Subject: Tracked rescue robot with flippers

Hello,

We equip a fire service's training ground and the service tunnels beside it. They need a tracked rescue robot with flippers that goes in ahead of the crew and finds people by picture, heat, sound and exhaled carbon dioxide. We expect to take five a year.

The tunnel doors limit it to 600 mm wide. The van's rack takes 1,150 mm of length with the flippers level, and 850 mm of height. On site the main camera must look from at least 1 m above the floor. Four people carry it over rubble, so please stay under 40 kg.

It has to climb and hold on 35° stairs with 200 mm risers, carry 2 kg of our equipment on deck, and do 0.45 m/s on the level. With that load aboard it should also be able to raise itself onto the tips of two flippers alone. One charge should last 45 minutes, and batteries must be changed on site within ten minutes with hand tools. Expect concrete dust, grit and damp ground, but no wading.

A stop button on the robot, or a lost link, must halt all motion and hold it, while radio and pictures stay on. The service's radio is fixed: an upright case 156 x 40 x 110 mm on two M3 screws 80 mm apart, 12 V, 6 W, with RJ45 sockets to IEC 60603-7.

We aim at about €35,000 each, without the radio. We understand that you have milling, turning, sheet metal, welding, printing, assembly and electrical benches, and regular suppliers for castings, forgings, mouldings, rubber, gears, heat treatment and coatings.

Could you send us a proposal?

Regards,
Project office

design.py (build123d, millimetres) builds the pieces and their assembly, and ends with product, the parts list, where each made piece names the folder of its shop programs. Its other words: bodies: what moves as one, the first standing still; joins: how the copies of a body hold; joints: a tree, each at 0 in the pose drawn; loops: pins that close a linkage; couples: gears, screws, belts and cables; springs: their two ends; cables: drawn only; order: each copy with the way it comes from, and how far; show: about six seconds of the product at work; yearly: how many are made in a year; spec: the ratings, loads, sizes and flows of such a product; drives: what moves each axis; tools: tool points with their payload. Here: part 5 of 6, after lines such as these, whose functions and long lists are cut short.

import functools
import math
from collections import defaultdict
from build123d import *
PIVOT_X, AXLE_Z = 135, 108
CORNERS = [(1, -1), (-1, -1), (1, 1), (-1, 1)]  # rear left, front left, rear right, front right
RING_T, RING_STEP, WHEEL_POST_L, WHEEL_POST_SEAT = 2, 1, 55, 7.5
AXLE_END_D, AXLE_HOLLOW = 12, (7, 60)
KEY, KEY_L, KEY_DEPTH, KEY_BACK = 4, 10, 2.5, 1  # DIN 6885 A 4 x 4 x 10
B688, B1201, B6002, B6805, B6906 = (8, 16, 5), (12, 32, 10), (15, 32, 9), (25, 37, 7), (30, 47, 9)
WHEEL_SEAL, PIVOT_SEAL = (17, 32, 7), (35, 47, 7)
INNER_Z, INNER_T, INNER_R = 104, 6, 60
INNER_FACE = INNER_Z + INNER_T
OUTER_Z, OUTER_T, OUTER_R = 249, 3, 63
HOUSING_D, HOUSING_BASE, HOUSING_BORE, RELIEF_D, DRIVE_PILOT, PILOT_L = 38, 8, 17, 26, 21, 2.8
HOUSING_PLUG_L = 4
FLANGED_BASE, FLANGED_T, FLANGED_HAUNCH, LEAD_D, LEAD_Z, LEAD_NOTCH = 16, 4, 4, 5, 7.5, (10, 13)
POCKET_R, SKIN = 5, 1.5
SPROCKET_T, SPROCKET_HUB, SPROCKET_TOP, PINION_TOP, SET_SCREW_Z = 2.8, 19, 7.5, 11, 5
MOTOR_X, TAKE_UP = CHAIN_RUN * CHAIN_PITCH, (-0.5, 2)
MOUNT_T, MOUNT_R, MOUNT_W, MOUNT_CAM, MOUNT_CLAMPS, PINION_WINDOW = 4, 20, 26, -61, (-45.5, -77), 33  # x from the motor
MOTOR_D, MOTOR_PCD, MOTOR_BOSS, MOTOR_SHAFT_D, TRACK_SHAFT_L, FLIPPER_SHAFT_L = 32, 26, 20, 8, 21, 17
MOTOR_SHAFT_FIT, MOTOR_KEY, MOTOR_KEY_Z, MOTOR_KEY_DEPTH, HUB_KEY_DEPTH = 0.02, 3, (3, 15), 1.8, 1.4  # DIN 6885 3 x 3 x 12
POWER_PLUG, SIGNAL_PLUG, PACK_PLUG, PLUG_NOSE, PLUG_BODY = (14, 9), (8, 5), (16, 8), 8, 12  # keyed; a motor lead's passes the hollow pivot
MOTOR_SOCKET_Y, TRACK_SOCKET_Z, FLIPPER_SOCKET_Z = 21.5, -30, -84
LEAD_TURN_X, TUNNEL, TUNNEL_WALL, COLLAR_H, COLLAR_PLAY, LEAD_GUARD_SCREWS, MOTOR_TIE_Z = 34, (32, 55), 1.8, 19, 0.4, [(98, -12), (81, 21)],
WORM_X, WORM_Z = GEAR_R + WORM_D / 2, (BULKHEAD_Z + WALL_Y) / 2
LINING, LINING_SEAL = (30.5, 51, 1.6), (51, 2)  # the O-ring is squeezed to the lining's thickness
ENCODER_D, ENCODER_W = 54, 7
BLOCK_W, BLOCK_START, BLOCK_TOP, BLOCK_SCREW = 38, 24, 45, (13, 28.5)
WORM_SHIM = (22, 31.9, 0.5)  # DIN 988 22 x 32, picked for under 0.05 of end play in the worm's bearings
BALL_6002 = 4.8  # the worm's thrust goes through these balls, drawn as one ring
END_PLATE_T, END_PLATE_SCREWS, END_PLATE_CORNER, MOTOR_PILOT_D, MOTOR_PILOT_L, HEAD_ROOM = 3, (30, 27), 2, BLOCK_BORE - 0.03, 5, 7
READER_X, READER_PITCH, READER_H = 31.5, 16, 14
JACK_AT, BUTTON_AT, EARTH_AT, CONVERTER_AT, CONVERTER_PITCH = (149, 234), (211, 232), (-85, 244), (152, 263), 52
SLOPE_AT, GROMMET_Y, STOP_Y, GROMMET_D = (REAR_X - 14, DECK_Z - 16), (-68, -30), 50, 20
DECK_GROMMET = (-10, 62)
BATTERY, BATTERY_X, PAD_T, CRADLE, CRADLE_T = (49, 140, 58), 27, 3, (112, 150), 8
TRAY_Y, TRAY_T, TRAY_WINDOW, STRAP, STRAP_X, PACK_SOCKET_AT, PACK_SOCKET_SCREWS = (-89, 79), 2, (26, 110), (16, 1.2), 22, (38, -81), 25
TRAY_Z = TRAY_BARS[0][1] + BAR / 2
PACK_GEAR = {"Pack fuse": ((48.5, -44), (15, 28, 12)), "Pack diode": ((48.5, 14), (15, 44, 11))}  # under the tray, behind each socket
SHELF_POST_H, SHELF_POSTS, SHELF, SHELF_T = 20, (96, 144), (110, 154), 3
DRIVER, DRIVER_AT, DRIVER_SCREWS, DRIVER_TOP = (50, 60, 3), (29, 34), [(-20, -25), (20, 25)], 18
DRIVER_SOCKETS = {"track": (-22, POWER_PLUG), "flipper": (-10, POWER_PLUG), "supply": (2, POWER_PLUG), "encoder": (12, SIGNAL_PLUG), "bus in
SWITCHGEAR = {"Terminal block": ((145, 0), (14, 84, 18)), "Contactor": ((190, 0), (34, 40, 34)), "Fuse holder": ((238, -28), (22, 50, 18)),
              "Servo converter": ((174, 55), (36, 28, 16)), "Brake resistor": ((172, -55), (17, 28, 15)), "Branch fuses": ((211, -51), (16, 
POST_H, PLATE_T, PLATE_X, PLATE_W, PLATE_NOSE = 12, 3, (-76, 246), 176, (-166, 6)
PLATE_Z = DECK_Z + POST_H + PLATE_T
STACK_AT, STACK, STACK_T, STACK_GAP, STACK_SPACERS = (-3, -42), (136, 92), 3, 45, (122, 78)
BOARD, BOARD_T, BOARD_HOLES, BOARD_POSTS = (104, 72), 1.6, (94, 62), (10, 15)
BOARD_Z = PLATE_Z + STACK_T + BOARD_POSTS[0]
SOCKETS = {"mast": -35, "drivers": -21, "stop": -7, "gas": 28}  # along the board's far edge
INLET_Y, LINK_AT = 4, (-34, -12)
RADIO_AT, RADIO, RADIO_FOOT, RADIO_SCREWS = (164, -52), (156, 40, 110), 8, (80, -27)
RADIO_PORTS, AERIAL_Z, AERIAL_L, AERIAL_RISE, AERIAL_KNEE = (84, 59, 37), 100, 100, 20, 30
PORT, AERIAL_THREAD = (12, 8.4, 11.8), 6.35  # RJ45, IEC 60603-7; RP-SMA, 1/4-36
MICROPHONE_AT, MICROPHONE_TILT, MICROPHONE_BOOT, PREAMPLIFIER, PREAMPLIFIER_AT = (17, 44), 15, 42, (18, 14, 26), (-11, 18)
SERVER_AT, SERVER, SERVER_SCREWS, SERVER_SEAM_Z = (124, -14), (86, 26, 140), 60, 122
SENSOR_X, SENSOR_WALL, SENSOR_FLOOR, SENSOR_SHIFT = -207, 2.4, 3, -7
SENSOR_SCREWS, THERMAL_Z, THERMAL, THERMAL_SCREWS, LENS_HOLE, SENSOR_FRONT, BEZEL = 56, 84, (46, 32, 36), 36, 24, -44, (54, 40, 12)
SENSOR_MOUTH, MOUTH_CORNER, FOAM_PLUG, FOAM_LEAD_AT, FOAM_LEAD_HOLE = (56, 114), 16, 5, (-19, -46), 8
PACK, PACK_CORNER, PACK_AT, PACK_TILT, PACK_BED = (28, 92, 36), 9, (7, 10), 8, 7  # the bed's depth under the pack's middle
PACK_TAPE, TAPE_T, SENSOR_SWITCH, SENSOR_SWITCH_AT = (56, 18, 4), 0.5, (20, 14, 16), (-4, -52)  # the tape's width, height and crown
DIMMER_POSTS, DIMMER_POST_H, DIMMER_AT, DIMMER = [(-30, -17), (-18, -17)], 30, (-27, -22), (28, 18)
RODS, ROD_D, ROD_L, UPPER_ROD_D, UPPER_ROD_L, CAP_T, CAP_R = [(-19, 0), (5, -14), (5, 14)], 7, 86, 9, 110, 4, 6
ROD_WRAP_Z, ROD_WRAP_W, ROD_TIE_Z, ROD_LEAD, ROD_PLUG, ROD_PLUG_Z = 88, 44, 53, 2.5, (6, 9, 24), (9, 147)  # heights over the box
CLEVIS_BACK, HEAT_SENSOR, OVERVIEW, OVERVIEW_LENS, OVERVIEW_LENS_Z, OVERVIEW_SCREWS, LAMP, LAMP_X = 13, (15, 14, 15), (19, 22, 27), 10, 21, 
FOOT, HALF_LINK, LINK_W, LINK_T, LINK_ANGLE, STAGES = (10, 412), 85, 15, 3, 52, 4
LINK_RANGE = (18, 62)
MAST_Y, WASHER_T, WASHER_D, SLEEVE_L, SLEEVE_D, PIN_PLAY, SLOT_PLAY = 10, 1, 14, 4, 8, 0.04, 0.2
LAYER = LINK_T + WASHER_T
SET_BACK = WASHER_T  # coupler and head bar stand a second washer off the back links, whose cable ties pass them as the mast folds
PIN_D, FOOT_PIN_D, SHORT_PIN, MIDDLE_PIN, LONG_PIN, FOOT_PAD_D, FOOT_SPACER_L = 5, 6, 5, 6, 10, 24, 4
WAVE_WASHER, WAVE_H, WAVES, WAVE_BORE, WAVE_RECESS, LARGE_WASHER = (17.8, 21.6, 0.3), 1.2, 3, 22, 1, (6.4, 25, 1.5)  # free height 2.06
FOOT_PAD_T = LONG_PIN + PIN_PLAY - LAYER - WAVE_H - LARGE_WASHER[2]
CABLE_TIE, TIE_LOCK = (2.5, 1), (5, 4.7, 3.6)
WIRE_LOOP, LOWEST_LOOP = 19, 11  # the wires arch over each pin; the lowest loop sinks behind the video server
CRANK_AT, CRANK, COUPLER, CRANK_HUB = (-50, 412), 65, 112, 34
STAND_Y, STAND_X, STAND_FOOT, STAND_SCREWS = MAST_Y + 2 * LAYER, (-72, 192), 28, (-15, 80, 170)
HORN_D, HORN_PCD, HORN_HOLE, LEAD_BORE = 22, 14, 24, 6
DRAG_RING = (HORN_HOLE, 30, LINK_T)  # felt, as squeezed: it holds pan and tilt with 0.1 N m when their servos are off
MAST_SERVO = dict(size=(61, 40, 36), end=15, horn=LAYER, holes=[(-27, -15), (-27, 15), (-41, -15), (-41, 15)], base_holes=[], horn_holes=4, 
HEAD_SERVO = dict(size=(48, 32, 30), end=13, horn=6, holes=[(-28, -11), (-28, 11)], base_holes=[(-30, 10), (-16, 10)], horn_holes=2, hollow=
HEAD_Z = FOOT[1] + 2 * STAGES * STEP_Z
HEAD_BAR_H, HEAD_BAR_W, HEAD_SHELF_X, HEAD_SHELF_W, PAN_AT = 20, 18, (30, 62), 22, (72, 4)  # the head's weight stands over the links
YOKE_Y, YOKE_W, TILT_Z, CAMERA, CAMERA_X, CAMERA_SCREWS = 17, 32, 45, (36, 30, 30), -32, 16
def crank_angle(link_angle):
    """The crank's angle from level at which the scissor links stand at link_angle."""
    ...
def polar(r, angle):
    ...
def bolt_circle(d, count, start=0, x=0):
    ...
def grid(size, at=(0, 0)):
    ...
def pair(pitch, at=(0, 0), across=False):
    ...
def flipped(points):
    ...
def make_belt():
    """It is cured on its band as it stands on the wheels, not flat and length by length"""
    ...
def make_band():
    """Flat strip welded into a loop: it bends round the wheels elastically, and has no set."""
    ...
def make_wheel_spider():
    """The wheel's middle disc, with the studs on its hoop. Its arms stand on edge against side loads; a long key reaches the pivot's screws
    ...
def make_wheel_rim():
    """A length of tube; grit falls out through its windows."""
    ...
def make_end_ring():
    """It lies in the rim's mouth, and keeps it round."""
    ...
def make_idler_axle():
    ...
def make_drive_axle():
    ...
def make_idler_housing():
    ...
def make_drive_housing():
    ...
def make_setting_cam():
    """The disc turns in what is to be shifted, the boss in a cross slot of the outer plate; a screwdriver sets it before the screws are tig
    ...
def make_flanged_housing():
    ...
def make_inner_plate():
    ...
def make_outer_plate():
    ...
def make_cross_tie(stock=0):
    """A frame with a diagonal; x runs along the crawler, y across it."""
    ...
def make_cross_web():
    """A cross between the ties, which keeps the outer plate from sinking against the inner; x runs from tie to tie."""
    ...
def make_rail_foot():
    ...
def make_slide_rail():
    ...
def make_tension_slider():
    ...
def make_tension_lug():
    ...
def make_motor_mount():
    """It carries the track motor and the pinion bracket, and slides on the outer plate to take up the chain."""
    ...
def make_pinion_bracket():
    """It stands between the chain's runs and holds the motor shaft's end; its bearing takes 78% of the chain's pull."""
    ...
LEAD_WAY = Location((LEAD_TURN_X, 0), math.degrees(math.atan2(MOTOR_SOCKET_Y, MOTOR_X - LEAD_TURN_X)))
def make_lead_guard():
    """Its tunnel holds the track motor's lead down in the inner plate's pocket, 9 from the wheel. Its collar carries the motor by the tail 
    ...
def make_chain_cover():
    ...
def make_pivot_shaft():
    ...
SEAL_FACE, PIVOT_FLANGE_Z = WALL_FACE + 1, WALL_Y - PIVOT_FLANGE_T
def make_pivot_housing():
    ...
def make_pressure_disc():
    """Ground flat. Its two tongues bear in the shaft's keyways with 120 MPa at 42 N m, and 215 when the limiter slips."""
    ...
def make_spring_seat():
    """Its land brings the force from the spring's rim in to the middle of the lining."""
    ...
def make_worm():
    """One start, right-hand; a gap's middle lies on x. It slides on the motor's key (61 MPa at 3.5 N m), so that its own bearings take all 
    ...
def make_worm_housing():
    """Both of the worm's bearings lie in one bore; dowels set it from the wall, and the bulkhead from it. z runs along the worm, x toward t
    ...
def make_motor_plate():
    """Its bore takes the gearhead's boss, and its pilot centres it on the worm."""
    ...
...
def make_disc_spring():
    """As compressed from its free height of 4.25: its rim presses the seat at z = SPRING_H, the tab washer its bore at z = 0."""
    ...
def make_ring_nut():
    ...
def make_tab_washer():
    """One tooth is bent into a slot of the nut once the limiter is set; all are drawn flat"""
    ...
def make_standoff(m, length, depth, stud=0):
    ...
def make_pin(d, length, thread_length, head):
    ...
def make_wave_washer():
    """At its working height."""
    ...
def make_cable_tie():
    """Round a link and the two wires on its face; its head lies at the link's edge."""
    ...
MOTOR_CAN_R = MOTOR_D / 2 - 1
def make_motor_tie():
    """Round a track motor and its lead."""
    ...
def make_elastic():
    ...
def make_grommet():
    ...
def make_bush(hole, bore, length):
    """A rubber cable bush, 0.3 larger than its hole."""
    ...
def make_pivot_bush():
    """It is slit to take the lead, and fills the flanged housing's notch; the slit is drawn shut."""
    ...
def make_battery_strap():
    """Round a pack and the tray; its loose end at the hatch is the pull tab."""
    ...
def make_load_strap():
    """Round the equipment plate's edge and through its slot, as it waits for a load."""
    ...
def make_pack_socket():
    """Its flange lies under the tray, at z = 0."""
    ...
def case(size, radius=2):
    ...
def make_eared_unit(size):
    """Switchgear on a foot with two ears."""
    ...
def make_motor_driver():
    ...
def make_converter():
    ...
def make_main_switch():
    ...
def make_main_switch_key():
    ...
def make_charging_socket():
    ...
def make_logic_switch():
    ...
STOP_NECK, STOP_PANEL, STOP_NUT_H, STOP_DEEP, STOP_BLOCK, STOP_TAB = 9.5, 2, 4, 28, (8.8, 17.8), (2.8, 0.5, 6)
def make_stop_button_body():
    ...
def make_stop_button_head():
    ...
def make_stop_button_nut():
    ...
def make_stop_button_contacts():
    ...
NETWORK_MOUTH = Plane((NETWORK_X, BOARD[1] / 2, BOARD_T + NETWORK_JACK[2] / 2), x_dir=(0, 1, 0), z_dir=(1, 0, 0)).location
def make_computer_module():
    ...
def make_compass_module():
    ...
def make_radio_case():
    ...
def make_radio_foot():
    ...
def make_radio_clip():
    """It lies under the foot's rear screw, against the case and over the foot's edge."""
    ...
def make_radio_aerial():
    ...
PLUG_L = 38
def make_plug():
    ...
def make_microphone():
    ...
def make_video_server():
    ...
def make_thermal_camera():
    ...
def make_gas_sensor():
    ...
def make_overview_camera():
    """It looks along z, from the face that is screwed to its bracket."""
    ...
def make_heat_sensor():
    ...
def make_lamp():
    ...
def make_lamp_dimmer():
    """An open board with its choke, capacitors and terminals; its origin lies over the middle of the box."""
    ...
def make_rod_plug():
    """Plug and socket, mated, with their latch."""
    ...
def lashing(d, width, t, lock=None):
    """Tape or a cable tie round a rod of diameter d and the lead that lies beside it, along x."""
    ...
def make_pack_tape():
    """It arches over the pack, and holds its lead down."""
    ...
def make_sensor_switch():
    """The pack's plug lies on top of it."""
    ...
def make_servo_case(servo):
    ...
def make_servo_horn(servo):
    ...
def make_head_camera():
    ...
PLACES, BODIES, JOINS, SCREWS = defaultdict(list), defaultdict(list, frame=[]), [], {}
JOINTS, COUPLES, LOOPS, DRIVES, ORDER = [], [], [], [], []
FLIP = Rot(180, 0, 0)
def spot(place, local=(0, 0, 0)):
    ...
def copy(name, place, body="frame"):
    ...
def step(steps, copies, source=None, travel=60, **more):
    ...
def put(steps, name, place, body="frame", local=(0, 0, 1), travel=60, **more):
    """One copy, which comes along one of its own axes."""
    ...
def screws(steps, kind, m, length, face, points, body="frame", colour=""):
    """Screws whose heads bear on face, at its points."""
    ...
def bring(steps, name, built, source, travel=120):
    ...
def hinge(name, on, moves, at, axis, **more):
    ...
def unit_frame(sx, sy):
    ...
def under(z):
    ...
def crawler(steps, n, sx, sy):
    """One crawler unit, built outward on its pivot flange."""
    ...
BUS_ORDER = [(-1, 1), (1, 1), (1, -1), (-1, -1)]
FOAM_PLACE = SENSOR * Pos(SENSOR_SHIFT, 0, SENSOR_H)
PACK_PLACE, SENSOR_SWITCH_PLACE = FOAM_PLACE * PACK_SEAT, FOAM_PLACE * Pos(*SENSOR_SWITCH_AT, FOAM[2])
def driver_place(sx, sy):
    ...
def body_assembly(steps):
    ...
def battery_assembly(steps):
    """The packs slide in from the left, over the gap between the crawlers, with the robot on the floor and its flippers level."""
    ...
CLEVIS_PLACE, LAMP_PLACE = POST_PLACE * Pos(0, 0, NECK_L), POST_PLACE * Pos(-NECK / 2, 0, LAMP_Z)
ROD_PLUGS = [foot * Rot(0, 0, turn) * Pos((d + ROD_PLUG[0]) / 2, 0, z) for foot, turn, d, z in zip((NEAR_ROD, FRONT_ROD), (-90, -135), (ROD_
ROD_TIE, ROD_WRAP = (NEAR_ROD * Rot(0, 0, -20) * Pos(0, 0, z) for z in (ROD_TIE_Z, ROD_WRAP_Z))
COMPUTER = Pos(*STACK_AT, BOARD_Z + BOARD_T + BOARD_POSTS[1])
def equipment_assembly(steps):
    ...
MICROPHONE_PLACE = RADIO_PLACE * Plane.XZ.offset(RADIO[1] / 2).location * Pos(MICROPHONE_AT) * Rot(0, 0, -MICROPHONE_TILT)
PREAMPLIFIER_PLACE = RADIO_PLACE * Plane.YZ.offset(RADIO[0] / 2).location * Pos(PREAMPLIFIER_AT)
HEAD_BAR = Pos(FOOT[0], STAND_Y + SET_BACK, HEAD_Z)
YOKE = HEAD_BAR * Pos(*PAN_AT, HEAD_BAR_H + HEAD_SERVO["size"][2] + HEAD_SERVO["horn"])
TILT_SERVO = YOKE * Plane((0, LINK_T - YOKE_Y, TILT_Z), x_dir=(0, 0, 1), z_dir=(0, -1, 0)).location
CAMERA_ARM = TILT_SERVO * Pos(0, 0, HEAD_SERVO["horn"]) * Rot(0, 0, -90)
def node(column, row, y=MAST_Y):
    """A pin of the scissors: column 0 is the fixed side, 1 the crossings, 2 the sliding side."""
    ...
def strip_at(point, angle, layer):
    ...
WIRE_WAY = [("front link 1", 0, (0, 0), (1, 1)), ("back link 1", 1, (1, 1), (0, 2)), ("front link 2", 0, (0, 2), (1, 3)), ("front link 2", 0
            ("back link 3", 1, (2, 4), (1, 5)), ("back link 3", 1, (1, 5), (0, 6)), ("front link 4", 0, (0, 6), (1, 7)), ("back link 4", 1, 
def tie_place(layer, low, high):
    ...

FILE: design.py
def mast_assembly(steps):
    """Each link is pinned before the next one is laid on."""
    built, axis, links = [], (0, -1, 0), {}
    seat = lambda point, layer: strip_at(point, 0, layer) * Pos(0, 0, LINK_T)
    behind = lambda point, layer: strip_at(point, 0, layer) * FLIP
    front, back = [f"front link {k + 1}" for k in range(STAGES)], [f"back link {k + 1}" for k in range(STAGES)]
    angle = crank_angle(LINK_ANGLE)
    hub = [CRANK_AT[0], MAST_Y, CRANK_AT[1]]
    tip = [hub[0] + polar(CRANK, angle)[0], MAST_Y, hub[2] + polar(CRANK, angle)[1]]

    def spacers(place, body, z, *names, sense=1):
        """From z up a pin, whose shoulder will seat on place."""
        for name in names:
            put(built, name, place * Pos(0, 0, z), body, (0, 0, sense), 12)
            z += {"Link sleeve": SLEEVE_L, "Foot spacer": FOOT_SPACER_L, "Foot pad": FOOT_PAD_T, "Wave washer": WAVE_H}.get(name, WASHER_T)

    def pin(name, place, body, z, *names):
        spacers(place, body, z, *names)
        put(built, name, place, body, travel=22)

    def side_pin(place, body, row):
        if row == 2:  # it carries the elastic
            pin("Long pin", place, body, LAYER, "Link washer", "Link sleeve", "Link washer")
        else:
            pin("Short pin", place, body, LAYER, "Link washer")

    put(built, "Mast stand", Pos())
    servo = strip_at(hub, 90, 2)
    parts = [copy("Mast servo", servo), copy("Mast servo horn", servo * Rot(0, 0, angle - 90), "crank")]
    step(built, parts, (0, 1, 0))
    screws(built, "Button", 3, 8, servo * Pos(0, 0, LINK_T), MAST_SERVO["holes"])
    put(built, "Crank", strip_at(hub, angle, 1), "crank")
    screws(built, "Button", 3, 8, strip_at(hub, angle, 1) * Pos(0, 0, LINK_T), bolt_circle(HORN_PCD, 4), "crank")
    spacers(behind(tip, 1), "crank", 0, "Link washer", "Link washer")
    put(built, "Coupler", strip_at(tip, math.degrees(math.atan2(node(1, 1)[2] - tip[2], node(1, 1)[0] - tip[0])), 2) * Pos(0, 0, -SET_BACK), "coupler", (0, 0, -1))
    pin("Middle pin", behind(tip, 1), "crank", LAYER + SET_BACK, "Link washer")
    crossing, sliding, fixed = seat(node(1, 1), 2) * Pos(0, 0, -SET_BACK), behind(node(2, 0), 1), seat(node(0, 0), 2)
    spacers(crossing, "coupler", 0, "Link washer", "Link washer")
    spacers(sliding, back[0], 0, "Foot washer", sense=-1)
    links[back[0]] = put(built, "Foot link", strip_at(node(2, 0), 180 - LINK_ANGLE, 1), back[0])
    pin("Foot pin", sliding, back[0], LAYER, "Foot pad", "Wave washer", "Large washer")
    put(built, "Nut M5", seat(node(2, 0), 1), back[0], travel=12)
    spacers(fixed, "frame", 0, "Foot spacer", "Foot washer")
    spacers(crossing, "coupler", LAYER + SET_BACK, "Link washer")
    links[front[0]] = put(built, "Anchor link", strip_at(node(0, 0), LINK_ANGLE, 0), front[0])
    pin("Foot pin", fixed, "frame", 2 * LAYER, "Foot washer", "Foot washer")
    put(built, "Nut M5", behind(node(0, 0), 2), travel=12)
    pin("Long pin", crossing, "coupler", 2 * LAYER + SET_BACK, "Link washer")
    for k in range(1, STAGES):
        left, crossing, right = (seat(node(column, 2 * k + column % 2), 1) for column in range(3))
        spacers(right, back[k], 0, "Link washer", sense=-1)
        links[back[k]] = put(built, "Back link", strip_at(node(2, 2 * k), 180 - LINK_ANGLE, 1), back[k], (0, 0, -1))
        side_pin(right, back[k], 2 * k)
        spacers(left, back[k - 1], 0, "Link washer")
        spacers(crossing, back[k], 0, "Link washer")
        links[front[k]] = put(built, "Top link" if k == STAGES - 1 else "Front link", strip_at(node(0, 2 * k), LINK_ANGLE, 0), front[k])
        side_pin(left, back[k - 1], 2 * k)
        pin("Short pin", crossing, back[k], LAYER, "Link washer")
    put(built, "Elastic band", seat(node(0, 2), 1) * Pos(0, 0, LAYER + WASHER_T + 0.5), back[0], None, in_place="wound")  # stretched over the two pin heads
    for body, *half in WIRE_WAY:
        JOINS.append([put(built, "Cable tie", tie_place(*half), body, None, in_place="tied"), links[body], "tie"])

    head, arm = [], []
    put(head, "Head bar", HEAD_BAR, "head")
    pan = [copy("Head servo", YOKE * Pos(0, 0, -HEAD_SERVO["horn"]), "head"), copy("Head servo horn", YOKE * Pos(0, 0, -HEAD_SERVO["horn"]), "yoke")]
    step(head, pan, (0, 0, 1))
    screws(head, "Button", 3, 8, HEAD_BAR * under(HEAD_BAR_H - LINK_T), flipped(PAN_SCREWS), "head")
    felts = [put(head, "Drag ring", YOKE * Pos(0, 0, z - HEAD_SERVO["horn"]), "head", travel=10) for z in (0, DRAG_RING[2])]  # two fill the gap under the yoke
    JOINS.extend([[felts[0], pan[0], "glue"], [felts[1], felts[0], "glue"]])
    yoke = put(head, "Head yoke", YOKE, "yoke")
    JOINS.append([put(head, "Head bush", YOKE * Pos(0, 0, LINK_T), "yoke", travel=10), yoke, "press"])
    screws(head, "Button", 3, 8, YOKE * Pos(0, 0, LINK_T), pair(HORN_PCD), "yoke")
    tilt = [copy("Head servo", TILT_SERVO, "yoke"), copy("Head servo horn", TILT_SERVO * Rot(0, 0, -90), "camera")]
    step(head, tilt, (0, 1, 0))
    screws(head, "Button", 3, 8, TILT_SERVO * Pos(0, 0, LINK_T), HEAD_SERVO["holes"], "yoke")
    JOINS.append([put(head, "Drag ring", TILT_SERVO * Pos(0, 0, LINK_T), "yoke", travel=10), yoke, "glue"])
    plate = put(arm, "Camera arm", CAMERA_ARM, "camera")
    JOINS.append([put(arm, "Head bush", CAMERA_ARM * Pos(0, 0, LINK_T), "camera", travel=10), plate, "press"])
    put(arm, "Head camera", CAMERA_ARM * Pos(CAMERA_X, 0, LINK_T), "camera")
    screws(arm, "Button", 3, 8, CAMERA_ARM * FLIP, pair(CAMERA_SCREWS, (CAMERA_X, 0)), "camera")
    bring(head, "camera", arm, (0, -1, 0))
    screws(head, "Button", 3, 8, CAMERA_ARM * Pos(0, 0, LINK_T), pair(HORN_PCD), "camera")
    left, right = behind(node(0, 2 * STAGES), 1), behind(node(2, 2 * STAGES), 0)
    spacers(left, back[-1], 0, "Link washer", "Link washer")
    spacers(right, front[-1], 0, "Link washer", "Link sleeve", "Link washer")
    bring(built, "head", head, (0, 1, 0))
    pin("Middle pin", left, back[-1], LAYER + SET_BACK, "Link washer")
    pin("Long pin", right, front[-1], 2 * LAYER + SET_BACK, "Link washer")
    bring(steps, "scissor mast", built, (0, 0, 1), 180)
    screws(steps, "Button", 3, 6, Pos(0, 0, PLATE_Z + LINK_T), STAND_HOLES)

    hinge("mast", "frame", "crank", hub, axis, range=[round(crank_angle(a) - angle, 1) for a in LINK_RANGE])
    hinge("coupler", "crank", "coupler", tip, axis)
    hinge(front[0], "frame", front[0], node(0, 0), axis)
    hinge(back[0], front[0], back[0], node(1, 1), axis)
    LOOPS.append({"between": ["coupler", front[0]], "at": node(1, 1), "axis": axis})
    LOOPS.append({"between": ["frame", back[0]], "at": node(2, 0, STAND_Y), "axis": axis, "type": "slot", "along": [1, 0, 0]})
    for k in range(1, STAGES):
        hinge(front[k], back[k - 1], front[k], node(0, 2 * k), axis)
        hinge(back[k], front[k - 1], back[k], node(2, 2 * k), axis)
        LOOPS.append({"between": [front[k], back[k]], "at": node(1, 2 * k + 1), "axis": axis})
    hinge("head bar", back[-1], "head", node(0, 2 * STAGES, STAND_Y), axis)
    LOOPS.append({"between": ["head", front[-1]], "at": node(2, 2 * STAGES, STAND_Y), "axis": axis, "type": "slot", "along": [1, 0, 0]})
    hinge("pan", "head", "yoke", spot(YOKE), (0, 0, 1), range=[-175, 175])
    hinge("tilt", "yoke", "camera", spot(CAMERA_ARM), (0, 1, 0), range=[-45, 45])
    DRIVES.append({"joint": "mast", "by": parts, "rated": 5, "peak": 7.5, "speed": 60, "brake": True})
    DRIVES.extend({"joint": joint, "by": by, "rated": 0.9, "peak": 2.4, "speed": 60} for joint, by in (("pan", pan), ("tilt", tilt)))  # less the felt's drag of 0.1


body_assembly(ORDER)
for number, corner in enumerate(CORNERS, 1):
    crawler(ORDER, number, *corner)
battery_assembly(ORDER)
equipment_assembly(ORDER)
mast_assembly(ORDER)
JOINS.append([put(ORDER, "White plug", COMPUTER * NETWORK_MOUTH, local=(1, 0, 0), travel=PORT[0] + 2), "Computer module-1", "press"])


# ---------------------------------------------------------------- wiring
# 25.9 V, 40 A: two packs, each plugged into the tray. 18 mm behind each socket stands a 30 A fuse, and behind it an ideal diode, which lets 5 A at most back into its pack (charging, braking, or a fuller pack beside it).
#   From the diodes' common output: 40 A fuse, main switch, contactor, terminal block (4 mm2 red and black); from it a 15 A fuse and 2 x 1.5 mm2 to each driver.
# Driver n, channel A: track motor n, its brake and its encoder, by the cable through the hollow pivot. It is set to 4 A: 3.6 N m/A x 0.7 x 4 = 10 N m, the gearhead's peak, and 700 N in a chain that bears 1,000.
#   Channel B (set to 5.4 A, 3.5 N m): flipper motor n, its brake and its encoder. The pivot's absolute encoder has its own lead to the same driver.
#   Each channel has a 24 V, 0.5 A output that holds its motor's brake off. Unpowered, a brake holds 0.1 N m: 11 N m at a track, where 35 degrees ask 4.5, and 2.8 N m at a worm.
# 12 V, 8 A, from the terminal block through a 5 A fuse and the servo converter to the branch fuses, and on in one four-core cable: 5 A for the mast servo (4.4 A) and its power-off brake,
#   2 A for the pan and tilt servos (set to 1 A each), whose thin lead goes on from the mast servo's second port.
# 25.9 V, from ahead of the contactor through a 3 A fuse and the logic switch: the two wall converters, so that radio and computer stay on after a stop. The charging socket (29.4 V) has a 5 A fuse in its plus lead; its minus lead goes to the terminal block.
# 12 V, 8 A, to the branch fuses: 1 A each for the radio, the video server (which feeds the overview and head cameras and the microphone) and the controller board with the stop loop.
#   The board's own 5 V feeds the gas sensor.
# 5 V, 5 A: computer module and compass. The computer reaches the controller board by the white lead, feeds and reads the heat sensor by the yellow one,
#   and feeds the lamp's dimmer (0.15 A) by a red and a black one. The leads of heat sensor and lamp each have a plug on the slim mast.
# 11.1 V, 0.2 A, from its own pack through a fused switch and down through the foam: thermal camera, whose signal goes to the video server.
# Stop: the button and the board's watchdog transistor lie in series with the contactor's 12 V coil, and cut all eleven drives. The brakes of tracks, flippers and mast then close by their springs, and felt rings hold pan and tilt,
#   while the contactor's rest contact lays the brake resistor across the drivers, which takes the robot's momentum.
# RS-485 links board, drivers and servos. Packs, motors and drivers have keyed plugs, the switchgear screw terminals.
# A lead with several cores is drawn as one cable; the small plugs on the board, the servos and the sensors are left out
CABLES = []


def cable(d, colour, *corners, bend=3.2):
    """Straight runs between corners (x, y, z and the body, if not the frame), bent at so many diameters."""
    points = [Vector(c[:3]) for c in corners]
    bodies = [c[3] if len(c) > 3 else "frame" for c in corners]
    runs = [b - a for a, b in zip(points, points[1:])]
    room = [run.length / (1 if k in (0, len(runs) - 1) else 2.05) for k, run in enumerate(runs)]
    through = [(bodies[0], points[0], runs[0])]
    for k in range(1, len(runs)):
        back = min(bend * d * math.tan(math.radians(runs[k - 1].get_angle(runs[k])) / 2), room[k - 1] - 0.2, room[k] - 0.2)
        through += [(bodies[k], points[k] - runs[k - 1].normalized() * back, runs[k - 1])] * (back > 0.2)
        through += [(bodies[k], points[k] + runs[k].normalized() * back, runs[k])]
    through.append((bodies[-1], points[-1], runs[-1]))
    CABLES.append({"d": d, "finish": f"{colour} rubber", "through": [[body, [round(v, 2) for v in at], [round(v, 3) for v in run.normalized()]] for body, at, run in through]})


LOOSE = 20  # a service loop takes the widest bends that it can
SOCKET_Y, SOCKET_Z = STACK_AT[1] + BOARD[1] / 2, BOARD_Z + BOARD_T + 4


def socket(name):
    return STACK_AT[0] + SOCKETS[name], SOCKET_Y - 2, SOCKET_Z


def through_deck(k, low, high):
    """Lane k of four, upward through the deck's grommet."""
    x, y = grid((7, 7), DECK_GROMMET)[k]
    return (x, y, low), (x, y, high)


def through_slope(n, k, inside=22, outside=24):
    """Lane k of four, outward through grommet n of the rear slope."""
    u, v = grid((6.6, 6.6), (GROMMET_Y[n], 0))[k]
    return spot(SLOPE.location, (u, v, -inside)), spot(SLOPE.location, (u, v, outside))


def driver_plug(name, corner, z):
    """From a plug on a driver, straight up to z."""
    x, y, top = spot(driver_place(*corner), (0, DRIVER_SOCKETS[name][0], DRIVER_TOP + PLUG_BODY))
    return (x, y, top), (x, y, z)


def drive_cables(n, sx, sy):
    unit = lambda *local: (*spot(unit_frame(sx, sy), local), f"flipper {n}")
    lead, corner, tied, end = INNER_FACE + LEAD_Z, (sx, sy), MOTOR_CAN_R + LEAD_D / 2, OUTER_Z - MOUNT_T + TRACK_SOCKET_Z - PLUG_BODY
    floor = INNER_Z + SKIN + LEAD_D / 2 + 0.1
    cable(LEAD_D, "black", *driver_plug("track", corner, 128), (sx * 70, sy * 4, 128), (sx * 100, sy * 4, AXLE_Z), (sx * PIVOT_X, sy * 4, AXLE_Z), (sx * PIVOT_X, sy * 40, AXLE_Z),
          unit(-6, 0, 76), unit(-6, 0, lead), unit(LEAD_TURN_X, 0, lead), unit(*spot(LEAD_WAY, (TUNNEL[0] - 4, 0, floor))), unit(MOTOR_X, MOTOR_SOCKET_Y, floor), unit(MOTOR_X, MOTOR_SOCKET_Y, MOTOR_TIE_Z - 20),
          unit(MOTOR_X, tied, MOTOR_TIE_Z - 5), unit(MOTOR_X, tied, MOTOR_TIE_Z + 5), unit(MOTOR_X, MOTOR_SOCKET_Y, end - 14), unit(MOTOR_X, MOTOR_SOCKET_Y, end))
    plug = sx * (PIVOT_X - WORM_X), sy * (WORM_Z - MOTOR_SOCKET_Y)
    cable(LEAD_D, "black", *driver_plug("flipper", corner, 157), (plug[0], sy * 27, 157), (*plug, 205), (*plug, AXLE_Z + BLOCK_TOP + END_PLATE_T - FLIPPER_SOCKET_Z - PLUG_BODY))
    reader = sy * (PIVOT_FLANGE_Z - READER_H / 2)
    cable(2.5, "grey", *driver_plug("encoder", corner, 130), (sx * 52, sy * 85, 146), (sx * 100, sy * 85, 146), (sx * 124, sy * 85, 153), (sx * 188, sy * 85, 153), (sx * 188, reader, AXLE_Z),
          (sx * (PIVOT_X + ENCODER_D / 2 + 10.4), reader, AXLE_Z))
    lane, fall = (sy * 11, 96) if sx > 0 else (sy * 3.5, 88)
    cable(6, "red", (138, lane, 213), (fall, lane, 213), (fall, lane, 149), (56 if sx > 0 else 0, lane, 149), *driver_plug("supply", corner, 149)[::-1])


for number, corner in enumerate(CORNERS, 1):
    drive_cables(number, *corner)

# Packs, switchgear and converters
PACK_X, PACK_Y = PACK_SOCKET_AT
((GEAR_X, FUSE_Y), PACK_FUSE), ((_, DIODE_Y), PACK_DIODE) = PACK_GEAR.values()
GEAR_Z, DIODE_SIDE = TRAY_Z - 8, GEAR_X - PACK_DIODE[0] / 2
for side in (-1, 1):
    for colour, x in (("red", side * (PACK_X + 4)), ("black", side * (PACK_X - 4))):
        cable(4, colour, (x, -BATTERY[1] / 2, 228), (x, -86, 228), (x, PACK_Y, 204), (x, PACK_Y, TRAY_Z + TRAY_T + 2 + PLUG_BODY))
    cable(4, "red", (side * (PACK_X + 5), PACK_Y + 5, TRAY_Z - 5), (side * (GEAR_X - 4), FUSE_Y - PACK_FUSE[1] / 2, GEAR_Z))
    cable(4, "red", (side * GEAR_X, FUSE_Y + PACK_FUSE[1] / 2, GEAR_Z), (side * GEAR_X, DIODE_Y - PACK_DIODE[1] / 2, GEAR_Z))
cable(4, "red", (-DIODE_SIDE, DIODE_Y + 16, GEAR_Z), (DIODE_SIDE, DIODE_Y + 16, GEAR_Z))
cable(4, "red", (DIODE_SIDE, DIODE_Y + 10, GEAR_Z), (22, DIODE_Y + 10, GEAR_Z), (22, -56, GEAR_Z), (46, -82, 158), (82, -86, 158), (82, -86, 220), (150, -86, 220), (222, -86, 210), (238, -74, 213), (238, -53, 213))
cable(4, "black", (9 - PACK_X, PACK_Y, TRAY_Z - 5), (PACK_X - 9, PACK_Y, TRAY_Z - 5))
cable(4, "black", (PACK_X - 4, PACK_Y, TRAY_Z - 6), (PACK_X - 4, PACK_Y, 152), (90, -86, 152), (90, -86, 215), (122, -86, 215), (122, -36, 215), (138, -36, 215))
cable(4, "red", (234, -3, 215), (230, 36, 215), (230, 36, 174), (245.5, 36, 174))
cable(4, "red", (245.5, 54, 174), (214, 54, 174), (214, 54, 224), (196, 38, 224), (196, 20, 224))
cable(4, "red", (173, 8, 214), (152, 8, 214))
(JACK_MINUS, JACK_Z), (JACK_PLUS, _) = pair(3.2, JACK_AT)  # the charging socket's sleeve and centre pin
cable(3, "red", (JACK_PLUS, -82, JACK_Z), (JACK_PLUS, -68, JACK_Z), (170, -50, 244), (244, -46, 244), (244, -46, 221))
cable(3, "black", (JACK_MINUS, -82, JACK_Z), (JACK_MINUS, -28, JACK_Z), (JACK_MINUS, -28, 221))
cable(3, "red", (207, -12, 232), (232, -12, 232), (232, -12, 221))
cable(3, "red", (232, -46, 221), (232, -46, 235), (213, -56, 235), (213, -75, 235))
cable(3, "red", (148, 30, 221), (148, 30, 235), (164, 50, 235), (164, 50, 219))
cable(3, "red", (176, -47, 218), (176, -47, 231), (178, -30, 231), (178, -20, 231))
cable(3, "black", (168, -62, 218), (168, -62, 230), (149, -39, 230), (149, -39, 221))
cable(3, "red", (208, -75, 234), (208, -60, 234), (178, -56, 254), (178, -73, 254))
cable(3, "black", (142, -34, 221), (142, -34, 256), (142, -73, 256))
cable(4, "black", (164, -73, 262), (164, 73, 262))
cable(3, "red", (184, -78, 256), (196, -78, 256), (196, -66, 212), (203, -66, 212))
cable(3, "red", (192, 46, 210), (214, 30, 208), (214, -18, 208), (216, -33, 212))
cable(2.5, "green", (141, -20, 221), (141, -20, 252), (-60, -20, 252), (-60, -88, 252), (EARTH_AT[0] + 2, -88, EARTH_AT[1]))  # minus to the earth stud

# Bus from driver to driver, and up through the deck
for a, b, via in zip(BUS_ORDER, BUS_ORDER[1:], ([], [(12, 46, 128), (12, -40, 128)], [])):
    height = 128 if via else 118
    cable(3, "grey", *driver_plug("bus out", a, height), *via, *driver_plug("bus in", b, height)[::-1])
cable(3, "grey", *driver_plug("bus in", BUS_ORDER[0], 126), (-10, 85, 132), (-10, 85, 250), *through_deck(0, 256, SOCKET_Z), (socket("drivers")[0], 26, SOCKET_Z), socket("drivers"))
STOP_TABS = [spot(SLOPE.location * Pos(STOP_Y, 0), (STOP_BLOCK[0] / 2, end * 6.7, -STOP_DEEP - STOP_TAB[2])) for end in (-1, 1)]  # both tabs of the NC contact block
cable(3, "yellow", socket("stop"), (socket("stop")[0], 26, SOCKET_Z), *through_deck(2, 246, SOCKET_Z)[::-1], (56, 24, 246), (130, 24, 246), (227, 54, 233), STOP_TABS[0])
cable(2.5, "yellow", STOP_TABS[1], (218, 54, 243), (190, 36, 256), (190, 10, 256), (190, 10, 237))
cable(4, "red", (208, -36, 219), (208, -36, 272), (150, 26, 272), (DECK_GROMMET[0], 26, 272), (*DECK_GROMMET, 272), (*DECK_GROMMET, 352), (-40, 50, 352), (-40, 50, 366))
cable(3, "red", (120, 80, 263), (30, 80, 263), *through_deck(3, 263, 344), (-8, 6, 344), (-8, SOCKET_Y - 3, 337))
cable(2, "black", (SENSOR_X + 0.4, 0, 272), (-195, 0, 272), (-195, 0, 246), (SENSOR_X, 0, 216), (SENSOR_X, 0, 172), (-108, 0, 172), (-56, 4, 262), *through_deck(1, 262, 333),
      (-14, 9, 333), (71, 9, 333), (71, -14, 333), (81, -14, 333))

# On the equipment plate
FOAM_LEAD = spot(FOAM_PLACE, FOAM_LEAD_AT)[:2]
cable(2, "red", *(spot(PACK_PLACE, local) for local in ((0, 46, 22), (0, 56, 22), (0, 56, 38), (0, -42, 38))), spot(SENSOR_SWITCH_PLACE, (8, 4.5, 19)))
for colour, s in (("white", -1.2), ("green", 1.2)):
    x, y, z = spot(SENSOR_SWITCH_PLACE, (-SENSOR_SWITCH[0] / 2 - 1, 2 * s, 19))
    cable(1.6, colour, (x, y, z), (x - 10, y, z), (x - 10, y + 3, z - 9), (FOAM_LEAD[0], FOAM_LEAD[1] + s, 364), (FOAM_LEAD[0], FOAM_LEAD[1] + s, 280 + 2 * s), (FOAM_LEAD[0], -THERMAL[0] / 2, 280 + 2 * s))
cable(1.6, "white", spot(LAMP_PLACE, (LAMP_X + 2, -LAMP[1] / 2, 6)), (-134, 29, 653), (-134, 29, 618), spot(ROD_PLUGS[1], (0, 0, ROD_PLUG[2] + 10)), spot(ROD_PLUGS[1], (0, 0, ROD_PLUG[2])))
cable(2, "brown", spot(ROD_PLUGS[1]), spot(ROD_PLUGS[1], (0, 0, -40)), (-134, 34, 492), (-124, 23, 472), (-126, 19, 459), (-135.5, 17, 459), bend=LOOSE)
for colour, s in (("red", 0), ("black", 3)):
    cable(1.6, colour, (-163, 17 + s, 460), (-170, 15 + s, 460), (-160 + s, 8, 440), (-166 + s, 8, 416), (-164 + 2 * s, 7, 380), (-148 + s, 4, 346), (-124 + s, -4, 318), (-80, -38 - s, 340), (-51, -38 - s, 340), bend=LOOSE)
cable(2.5, "orange", (-103, 44, 703), (-95, 44, 703), (-88, 44, 676), (-106, 44, 656), (-108, 44, 600), (-101, 46, 500), (-99, 46, 436), (-78, 64, 432), (-78, 50, 343), (-64, 28, 343), (-40, 10, 343), (-20, 10, 354), (72, 10, 354), (72, -8, 354), (81, -8, 354))
cable(2.5, "grey", (-141.2, 44, 375), (-122, 44, 375), (-122, 44, 296), (-70, 57, 296), (-32, 57, 296), (-32, 54, 329), (25, 40, 329), (25, 12, SOCKET_Z + 1), socket("gas"))
cable(3, "black", (CRANK_AT[0], 40, 366), (CRANK_AT[0], 40, SOCKET_Z + 2), (socket("mast")[0], 12, SOCKET_Z + 1), socket("mast"))

cable(1.5, "grey", (2, -41, 361), (2, -34, 361), (2, -34, BOARD_Z + 2 * BOARD_T + BOARD_POSTS[1]))
LINK = STACK_AT[0] + LINK_AT[0], STACK_AT[1] + LINK_AT[1]
LINK_Z = BOARD_Z + BOARD_T + BOARD_POSTS[1] / 2
cable(2.4, "white", (*LINK, BOARD_Z + BOARD_T), (*LINK, LINK_Z), (-42, -91, LINK_Z), (-35, -92, 305), (-9, -92, 297), (24, -92, 306), (48, -90, LINK_Z), (32, -76, LINK_Z), (32, -56, LINK_Z), (32, -56, BOARD_Z + BOARD_T + BOARD_POSTS[1]))
BESIDE_ROD = lambda place, d, z: spot(place, ((d + ROD_LEAD) / 2 + 0.1, 0, z))
cable(ROD_LEAD, "black", spot(CLEVIS_PLACE, (0, -HEAT_SENSOR[1] / 2, 14)), (-116, 27, 680), (-106, 33, 656), (-108, 27, 620), *(BESIDE_ROD(ROD_WRAP, UPPER_ROD_D, z) for z in (ROD_WRAP_W + 20, -8)),
      *(BESIDE_ROD(ROD_TIE, ROD_D, z) for z in (10, -3)), spot(ROD_TIE, (4.6, -3.4, -9)), spot(ROD_PLUGS[0], (0, 0, ROD_PLUG[2] + 4)), spot(ROD_PLUGS[0], (0, 0, ROD_PLUG[2])))
cable(2.5, "yellow", spot(ROD_PLUGS[0]), spot(ROD_PLUGS[0], (0, 0, -6)), (-110, 8, 427), (-114, 9, 416), (-141, 9, 379), (-148, 9, 354), (-122, 2, 312), (-104, -24, 292), (-88, -50, 296), (-76, -50, 340), (-51, -50, 340), bend=6)
cable(2, "black", spot(MICROPHONE_PLACE, (-MICROPHONE_BOOT, 0, 5)), (131, -77, 371), (134, -77, 398), (162, -77, 404), (180, -77, 430), (222, -58, 426), (200, -36, 426), (130, -38, 426), (100, -56, 426), (140, -72, 429), (214, -66, 433),
      (216, -40, 430), (136, -42, 429), (108, -58, 430), (150, -64, 434), (204, -58, 437), (226, -80, 430), (226, -74, 406), (204, -74, 404), (198, -74, 424), (176, -81, 418), (184, -81, 398), (214, -81, 386), (216, -78, 410),
      (194, -77.5, 412), (206, -75, 378), (236, -80, 342), spot(PREAMPLIFIER_PLACE, (-PREAMPLIFIER[0] / 2, 0, 5)), bend=LOOSE)
cable(2, "black", spot(PREAMPLIFIER_PLACE, (PREAMPLIFIER[0] / 2, 0, 10)), (256, -20, 326), (226, -22, 326), (SERVER_AT[0] + SERVER[0] / 2, -22, 326), bend=LOOSE)

# Loops at the rear: network to the computer and the video server, 12 V to the radio, the server and the controller
PLUG_X, PLUG_Y = RADIO_AT[0] + RADIO[0] / 2 + PLUG_L, RADIO_AT[1] - 6
PLUG_Z = [PLATE_Z + RADIO_FOOT + z for z in RADIO_PORTS]
NETWORK_END = spot(COMPUTER * NETWORK_MOUTH, (PLUG_L, 0, 0))
cable(5, "white", (PLUG_X, PLUG_Y, PLUG_Z[0]), (308, -60, 392), (328, -66, 340), (316, -92, 293), (262, -92, 293), (240, -56, 293), (140, 66, 293), (NETWORK_END[0], 60, 293), (NETWORK_END[0], 60, NETWORK_END[2]), NETWORK_END, bend=5)
cable(5, "white", (PLUG_X, PLUG_Y, PLUG_Z[1]), (306, -56, 369), (324, -26, 336), (296, -12, 296), (240, 2, 296), (208, 2, 296), (204, -12, 340), (167, -14, 340), bend=7)
FUSED = lambda k: (SWITCHGEAR["Branch fuses"][0][0] + 8, -66 + 5 * k, 214)
cable(3.5, "black", FUSED(0), (232, -74, 226), *through_slope(0, 0, 20, 26), (304, -70, 312), (304, PLUG_Y, PLUG_Z[2]), (PLUG_X, PLUG_Y, PLUG_Z[2]), bend=LOOSE)
for k, colour in enumerate(("red", "white")):
    s = 3 * k
    cable(2.5, colour, (214, -66 + 4 * k, 219), (222, -66 + 4 * k, 240), *through_slope(0, 2 + k, 16, 22), (284, -72 + s, 330 + s), (292, -70 + s, 372), (266, -68 + s, 424), (232, -66 + s, 440), (196, -22 + s, 444),
          (186, -20 + s, 416), (167, -20 + s, 416), bend=LOOSE)
    cable(3, colour, (215, -42 + 5 * k, 219), (218, -38 + 6 * k, 240), *through_slope(1, 2 * k, 20, 18), (306, -36 + s, 270 + s), (344 - s, -40 + s, 280 + s), (340 - s, -42 + s, 324 - s), (296, -46 + s, 330 - s), (270, -74 + s, 316),
          (262 + s, -86 + s, 282), (292, -78 + 1.5 * s, 262 + 1.5 * s), (306, -60 + s, 299), (270, -50 + s, 306), (248, -46 + s, 298), (76, -34 + s, 298), (76, -36 + s, SOCKET_Z), (STACK_AT[0] + BOARD[0] / 2, STACK_AT[1] + INLET_Y + s - 1.5, SOCKET_Z), bend=LOOSE)

# Up the scissor links, tied to their faces with a loop over each pin, and through the hollow pan and tilt servos
HEAD_FOOT = spot(YOKE, (0, 0, -HEAD_SERVO["horn"] - HEAD_SERVO["size"][2]))
for colour, d, side, start in (("red", 2.2, -1.1, [(-30, 30, 396), (-12, 30, 396), (-12, 0, 396), (20, -2, 420)]), ("white", 1.6, 1.1, [(81, -8, 384), (68, -8, 384), (12, -6, 392), (16, -4, 424)])):
    zigzag = []
    for k, (body, *half) in enumerate(WIRE_WAY):
        zigzag += [(*spot(tie_place(*half), local), body) for local in ((-7, side, LINK_T + 1.15), (7, side, LINK_T + 1.15), (HALF_LINK / 2, side, (WIRE_LOOP if k else LOWEST_LOOP) + half[0] * LAYER))]
    head = [(FOOT[0] + 4 - 2 * side, -4, HEAD_Z + 24, "head")]
    if colour == "red":
        cable(d, colour, *start, *zigzag, *head, (22, HEAD_FOOT[1], HEAD_FOOT[2] + 12, "head"), (HEAD_FOOT[0] - 35, HEAD_FOOT[1], HEAD_FOOT[2] + 12, "head"))
    else:
        lane = lambda *local: (*spot(YOKE, local), "yoke")
        cable(d, colour, *start, *zigzag, *head, (22, 44, HEAD_FOOT[2] - 6, "head"), (HEAD_FOOT[0], 44, HEAD_FOOT[2] - 8, "head"), (HEAD_FOOT[0], HEAD_FOOT[1] + 1, HEAD_FOOT[2] - 8, "head"), lane(0, 1, 8.5), lane(0, 26, 8.5),
              lane(0, 26, TILT_Z), lane(0, 12, TILT_Z), (*spot(CAMERA_ARM, (0, 0, 18)), "camera"), (*spot(CAMERA_ARM, (CAMERA_X + CAMERA[0] / 2, 0, 18)), "camera"))
x, y, z = HEAD_FOOT
cable(1.6, "red", (x - 20, y - 8, z, "head"), (x - 20, y - 8, z - 7, "head"), (x, y - 1, z - 7, "head"), (x, y - 1, z + 4, "head"), (*spot(YOKE, (0, -1, 4)), "yoke"), (*spot(YOKE, (0, -1, 10)), "yoke"))


def copies(name, piece):
    return [place * piece for place in PLACES[name]]


if __name__ == "__main__":
    assembly = Compound(children=[
        *copies("Belt", make_belt()),  # Belt
        *copies("Band", make_band()),  # Band
        *copies("Wheel rim", make_wheel_rim()),  # Wheel rim
        *copies("End ring", make_end_ring()),  # End ring
        *copies("Wheel spider", make_wheel_spider()),  # Wheel spider
        *copies("Drive axle", make_drive_axle()),  # Drive axle
        *copies("Idler axle", make_idler_axle()),  # Idler axle
        *copies("Flanged housing", make_flanged_housing()),  # Flanged housing
        *copies("Drive housing", make_drive_housing()),  # Drive housing
        *copies("Idler housing", make_idler_housing()),  # Idler housing
        *copies("Setting cam", make_setting_cam()),  # Setting cam
        *copies("Inner plate", make_inner_plate()),  # Inner plate
        *copies("Outer plate", make_outer_plate()),  # Outer plate
        *copies("Cross tie", make_cross_tie()),  # Cross tie
        *copies("Cross web", make_cross_web()),  # Cross web
        *copies("Rail foot", make_rail_foot()),  # Rail foot
        *copies("Slide rail", make_slide_rail()),  # Slide rail
        *copies("Tension slider", make_tension_slider()),  # Tension slider
        *copies("Tension lug", make_tension_lug()),  # Tension lug
        *copies("Motor mount", make_motor_mount()),  # Motor mount
        *copies("Pinion bracket", make_pinion_bracket()),  # Pinion bracket
        *copies("Chain cover", make_chain_cover()),  # Chain cover
        *copies("Lead guard", make_lead_guard()),  # Lead guard
        *copies("Pivot shaft", make_pivot_shaft()),  # Pivot shaft
        *copies("Pivot housing", make_pivot_housing()),  # Pivot housing
        *copies("Pressure disc", make_pressure_disc()),  # Pressure disc
        *copies("Spring seat", make_spring_seat()),  # Spring seat
        *copies("Worm", make_worm()),  # Worm
        *copies("Worm housing", make_worm_housing()),  # Worm housing
        *copies("Worm cap", make_worm_cap()),  # Worm cap
        *copies("Motor plate", make_motor_plate()),  # Motor plate
        *copies("Bulkhead", make_bulkhead()),  # Bulkhead
        *copies("Bulkhead tie", make_bulkhead_tie()),  # Bulkhead tie
        *copies("Gear guard", make_gear_guard()),  # Gear guard
        *copies("Left wall", make_left_wall()),  # Left wall
        *copies("Right wall", make_right_wall()),  # Right wall
        *copies("Side cover", make_side_cover()),  # Side cover
        *copies("Cross bar", make_cross_bar()),  # Cross bar
        *copies("Deck", make_deck()),  # Deck
        *copies("Belly pan", make_belly_pan()),  # Belly pan
        *copies("Battery tray", make_battery_tray()),  # Battery tray
        *copies("Rear cover", make_rear_cover()),  # Rear cover
        *copies("Driver shelf", make_driver_shelf()),  # Driver shelf
        *copies("Switch shelf", make_switch_shelf()),  # Switch shelf
        *copies("Battery pad", make_battery_pad()),  # Battery pad
        *copies("Battery cradle", make_battery_cradle()),  # Battery cradle
        *copies("Equipment plate", make_equipment_plate()),  # Equipment plate
        *copies("Lower stack plate", make_lower_stack_plate()),  # Lower stack plate
        *copies("Upper stack plate", make_upper_stack_plate()),  # Upper stack plate
        *copies("Controller board", make_controller_board()),  # Controller board
        *copies("Compass cover", make_compass_cover()),  # Compass cover
        *copies("Sensor housing", make_sensor_housing()),  # Sensor housing
        *copies("Foam cap", make_foam_cap()),  # Foam cap
        *copies("Mast box", make_mast_box()),  # Mast box
        *copies("Mast rod", make_mast_rod()),  # Mast rod
        *copies("Rod cap", make_rod_cap()),  # Rod cap
        *copies("Camera post", make_camera_post()),  # Camera post
        *copies("Upper mast rod", make_upper_mast_rod()),  # Upper mast rod
        *copies("Sensor clevis", make_sensor_clevis()),  # Sensor clevis
        *copies("Camera bracket", make_camera_bracket()),  # Camera bracket
        *copies("Lamp bracket", make_lamp_bracket()),  # Lamp bracket
        *copies("Front link", make_front_link()),  # Front link
        *copies("Back link", make_back_link()),  # Back link
        *copies("Anchor link", make_anchor_link()),  # Anchor link
        *copies("Foot link", make_foot_link()),  # Foot link
        *copies("Top link", make_top_link()),  # Top link
        *copies("Coupler", make_coupler()),  # Coupler
        *copies("Crank", make_crank()),  # Crank
        *copies("Mast stand", make_mast_stand()),  # Mast stand
        *copies("Foot pad", make_foot_pad()),  # Foot pad
        *copies("Head bar", make_head_bar()),  # Head bar
        *copies("Head yoke", make_head_yoke()),  # Head yoke
        *copies("Camera arm", make_camera_arm()),  # Camera arm
        *copies("Bearing 688 inner", make_bearing_inner(B688)),  # Bearing 688 inner
        *copies("Bearing 688 outer", make_bearing_outer(B688)),  # Bearing 688 outer
        *copies("Bearing 1201 inner", make_bearing_inner(B1201)),  # Bearing 1201 inner
        *copies("Bearing 1201 outer", make_bearing_outer(B1201)),  # Bearing 1201 outer
        *copies("Bearing 6002 inner", make_bearing_inner(B6002, BALL_6002)),  # Bearing 6002 inner
        *copies("Bearing 6002 outer", make_bearing_outer(B6002, BALL_6002)),  # Bearing 6002 outer
        *copies("Bearing 6805 inner", make_bearing_inner(B6805)),  # Bearing 6805 inner
        *copies("Bearing 6805 outer", make_bearing_outer(B6805)),  # Bearing 6805 outer
        *copies("Bearing 6906 inner", make_bearing_inner(B6906)),  # Bearing 6906 inner
        *copies("Bearing 6906 outer", make_bearing_outer(B6906)),  # Bearing 6906 outer
        *copies("Wheel seal", make_seal(WHEEL_SEAL)),  # Wheel seal
        *copies("Pivot seal", make_seal(PIVOT_SEAL)),  # Pivot seal
        *copies("Track motor", make_track_motor()),  # Track motor
        *copies("Track motor shaft", make_motor_shaft(TRACK_SHAFT_L)),  # Track motor shaft
        *copies("Flipper motor", make_flipper_motor()),  # Flipper motor
        *copies("Flipper motor shaft", make_motor_shaft(FLIPPER_SHAFT_L)),  # Flipper motor shaft
        *copies("Axle sprocket", make_sprocket(AXLE_END_D, KEY, KEY_DEPTH, SPROCKET_TOP)),  # Axle sprocket
        *copies("Motor sprocket", make_sprocket(MOTOR_SHAFT_D, MOTOR_KEY, MOTOR_KEY_DEPTH, PINION_TOP)),  # Motor sprocket
        *copies("Axle key", make_axle_key()),  # Axle key
        *copies("Chain", make_chain()),  # Chain
        *copies("Wheel post", make_standoff(3, WHEEL_POST_L, 8, 6)),  # Wheel post
        *copies("Dowel", make_dowel()),  # Dowel
        *copies("Worm wheel", make_worm_wheel()),  # Worm wheel
        *copies("Worm shim", ring(*WORM_SHIM)),  # Worm shim
        *copies("Friction lining", ring(*LINING)),  # Friction lining
        *copies("Lining seal", make_o_ring(*LINING_SEAL)),  # Lining seal
        *copies("Encoder ring", make_encoder_ring()),  # Encoder ring
        *copies("Encoder reader", make_encoder_reader()),  # Encoder reader
        *copies("Disc spring", make_disc_spring()),  # Disc spring
        *copies("Tab washer", make_tab_washer()),  # Tab washer
        *copies("Ring nut", make_ring_nut()),  # Ring nut
        *copies("Battery", case(BATTERY, 3)),  # Battery
        *copies("Battery strap", make_battery_strap()),  # Battery strap
        *copies("Load strap", make_load_strap()),  # Load strap
        *copies("Pack socket", make_pack_socket()),  # Pack socket
        *copies("Pack plug", make_lead_plug(PACK_PLUG)),  # Pack plug
        *copies("Pack fuse", make_eared_unit(PACK_GEAR["Pack fuse"][1])),  # Pack fuse
        *copies("Pack diode", make_eared_unit(PACK_GEAR["Pack diode"][1])),  # Pack diode
        *copies("Power plug", make_lead_plug(POWER_PLUG)),  # Power plug
        *copies("Signal plug", make_lead_plug(SIGNAL_PLUG)),  # Signal plug
        *copies("Motor driver", make_motor_driver()),  # Motor driver
        *copies("Terminal block", make_eared_unit(SWITCHGEAR["Terminal block"][1])),  # Terminal block
        *copies("Contactor", make_eared_unit(SWITCHGEAR["Contactor"][1])),  # Contactor
        *copies("Fuse holder", make_eared_unit(SWITCHGEAR["Fuse holder"][1])),  # Fuse holder
        *copies("Branch fuses", make_eared_unit(SWITCHGEAR["Branch fuses"][1])),  # Branch fuses
        *copies("Servo converter", make_eared_unit(SWITCHGEAR["Servo converter"][1])),  # Servo converter
        *copies("Brake resistor", make_eared_unit(SWITCHGEAR["Brake resistor"][1])),  # Brake resistor
        *copies("Converter 12 V", make_converter()),  # Converter 12 V
        *copies("Converter 5 V", make_converter()),  # Converter 5 V
        *copies("Main switch", make_main_switch()),  # Main switch
        *copies("Main switch key", make_main_switch_key()),  # Main switch key
        *copies("Charging socket", make_charging_socket()),  # Charging socket
        *copies("Logic switch", make_logic_switch()),  # Logic switch
        *copies("Stop button body", make_stop_button_body()),  # Stop button body
        *copies("Stop button head", make_stop_button_head()),  # Stop button head
        *copies("Stop button nut", make_stop_button_nut()),  # Stop button nut
        *copies("Stop button contacts", make_stop_button_contacts()),  # Stop button contacts
        *copies("Grommet", make_grommet()),  # Grommet
        *copies("Pivot bush", make_pivot_bush()),  # Pivot bush
        *copies("Housing plug", make_bush(HOUSING_BORE, 0, HOUSING_PLUG_L)),  # Housing plug
        *copies("Deck bush", make_bush(SENSOR_LEAD_HOLE, 8, 4)),  # Deck bush
        *copies("Head bush", make_bush(LEAD_BORE, 4.4, LINK_T)),  # Head bush
        *copies("Nut M3", make_nut(3, insert=1.6)),  # Nut M3
        *copies("Nut M4", make_nut(4)),  # Nut M4
        *copies("Nut M5", make_nut(5, insert=1.5)),  # Nut M5
        *copies("Shelf post", make_standoff(4, SHELF_POST_H, 9)),  # Shelf post
        *copies("Deck post", make_standoff(4, POST_H, 9, 8)),  # Deck post
        *copies("Lower board post", make_standoff(3, BOARD_POSTS[0], 6, 6)),  # Lower board post
        *copies("Upper board post", make_standoff(3, BOARD_POSTS[1], 6, 6)),  # Upper board post
        *copies("Stack spacer", ring(3.2, 8, STACK_GAP)),  # Stack spacer
        *copies("Computer module", make_computer_module()),  # Computer module
        *copies("Compass module", make_compass_module()),  # Compass module
        *copies("Radio case", make_radio_case()),  # Radio case
        *copies("Radio foot", make_radio_foot()),  # Radio foot
        *copies("Radio clip", make_radio_clip()),  # Radio clip
        *copies("Radio aerial", make_radio_aerial()),  # Radio aerial
        *copies("White plug", make_plug()),  # White plug
        *copies("Blue plug", make_plug()),  # Blue plug
        *copies("Microphone", make_microphone()),  # Microphone
        *copies("Preamplifier", case(PREAMPLIFIER, 3)),  # Preamplifier
        *copies("Video server", make_video_server()),  # Video server
        *copies("Thermal camera", make_thermal_camera()),  # Thermal camera
        *copies("Sensor battery", case(PACK, PACK_CORNER)),  # Sensor battery
        *copies("Gas sensor", make_gas_sensor()),  # Gas sensor
        *copies("Overview camera", make_overview_camera()),  # Overview camera
        *copies("Pack tape", make_pack_tape()),  # Pack tape
        *copies("Sensor switch", make_sensor_switch()),  # Sensor switch
        *copies("Heat sensor", make_heat_sensor()),  # Heat sensor
        *copies("Lamp", make_lamp()),  # Lamp
        *copies("Lamp dimmer", make_lamp_dimmer()),  # Lamp dimmer
        *copies("Dimmer post", make_standoff(3, DIMMER_POST_H, 10)),  # Dimmer post
        *copies("Rod plug", make_rod_plug()),  # Rod plug
        *copies("Rod tie", lashing(ROD_D, *CABLE_TIE, TIE_LOCK)),  # Rod tie
        *copies("Rod wrap", lashing(UPPER_ROD_D, ROD_WRAP_W, TAPE_T)),  # Rod wrap
        *copies("Head camera", make_head_camera()),  # Head camera
        *copies("Mast servo", make_servo_case(MAST_SERVO)),  # Mast servo
        *copies("Mast servo horn", make_servo_horn(MAST_SERVO)),  # Mast servo horn
        *copies("Head servo", make_servo_case(HEAD_SERVO)),  # Head servo
        *copies("Head servo horn", make_servo_horn(HEAD_SERVO)),  # Head servo horn
        *copies("Drag ring", ring(*DRAG_RING)),  # Drag ring
        *copies("Short pin", make_pin(PIN_D, SHORT_PIN, LINK_T, 2.5)),  # Short pin
        *copies("Middle pin", make_pin(PIN_D, MIDDLE_PIN, LINK_T, 2.5)),  # Middle pin
        *copies("Long pin", make_pin(PIN_D, LONG_PIN, LINK_T, 2.5)),  # Long pin
        *copies("Foot pin", make_pin(FOOT_PIN_D, LONG_PIN, 9.5, 4.5)),  # Foot pin
        *copies("Link washer", ring(PIN_D + 0.3, WASHER_D, WASHER_T)),  # Link washer
        *copies("Link sleeve", ring(PIN_D + 0.2, SLEEVE_D, SLEEVE_L)),  # Link sleeve
        *copies("Foot washer", ring(FOOT_PIN_D + 0.4, FOOT_PAD_D, WASHER_T)),  # Foot washer
        *copies("Foot spacer", ring(FOOT_PIN_D + 0.4, FOOT_PAD_D, FOOT_SPACER_L)),  # Foot spacer
        *copies("Wave washer", make_wave_washer()),  # Wave washer
        *copies("Large washer", ring(*LARGE_WASHER)),  # Large washer
        *copies("Cable tie", make_cable_tie()),  # Cable tie
        *copies("Motor tie", make_motor_tie()),  # Motor tie
        *copies("Elastic band", make_elastic()),  # Elastic band
        *copies("Button screw M3x5", make_screw("Button", 3, 5)),  # Button screw M3x5
        *copies("Button screw M3x5 black", make_screw("Button", 3, 5)),  # Button screw M3x5 black
        *copies("Button screw M3x6", make_screw("Button", 3, 6)),  # Button screw M3x6
        *copies("Button screw M3x8", make_screw("Button", 3, 8)),  # Button screw M3x8
        *copies("Button screw M3x8 black", make_screw("Button", 3, 8)),  # Button screw M3x8 black
        *copies("Button screw M3x12", make_screw("Button", 3, 12)),  # Button screw M3x12
        *copies("Button screw M3x14", make_screw("Button", 3, 14)),  # Button screw M3x14
        *copies("Button screw M3x14 black", make_screw("Button", 3, 14)),  # Button screw M3x14 black
        *copies("Button screw M3x20", make_screw("Button", 3, 20)),  # Button screw M3x20
        *copies("Button screw M4x8", make_screw("Button", 4, 8)),  # Button screw M4x8
        *copies("Button screw M4x8 black", make_screw("Button", 4, 8)),  # Button screw M4x8 black
        *copies("Button screw M4x10", make_screw("Button", 4, 10)),  # Button screw M4x10
        *copies("Button screw M4x12", make_screw("Button", 4, 12)),  # Button screw M4x12
        *copies("Button screw M4x16", make_screw("Button", 4, 16)),  # Button screw M4x16
        *copies("Cap screw M3x30", make_screw("Cap", 3, 30)),  # Cap screw M3x30
        *copies("Cap screw M3x55", make_screw("Cap", 3, 55)),  # Cap screw M3x55
        *copies("Cap screw M4x16", make_screw("Cap", 4, 16)),  # Cap screw M4x16
        *copies("Cap screw M4x80", make_screw("Cap", 4, 80)),  # Cap screw M4x80
        *copies("Cap screw M5x10", make_screw("Cap", 5, 10)),  # Cap screw M5x10

        *copies("Cap screw M6x16", make_screw("Cap", 6, 16)),  # Cap screw M6x16
        *copies("Set screw M3x4", make_screw("Set", 3, 4)),  # Set screw M3x4
        *copies("Rod stud", make_rod_stud()),  # Rod stud
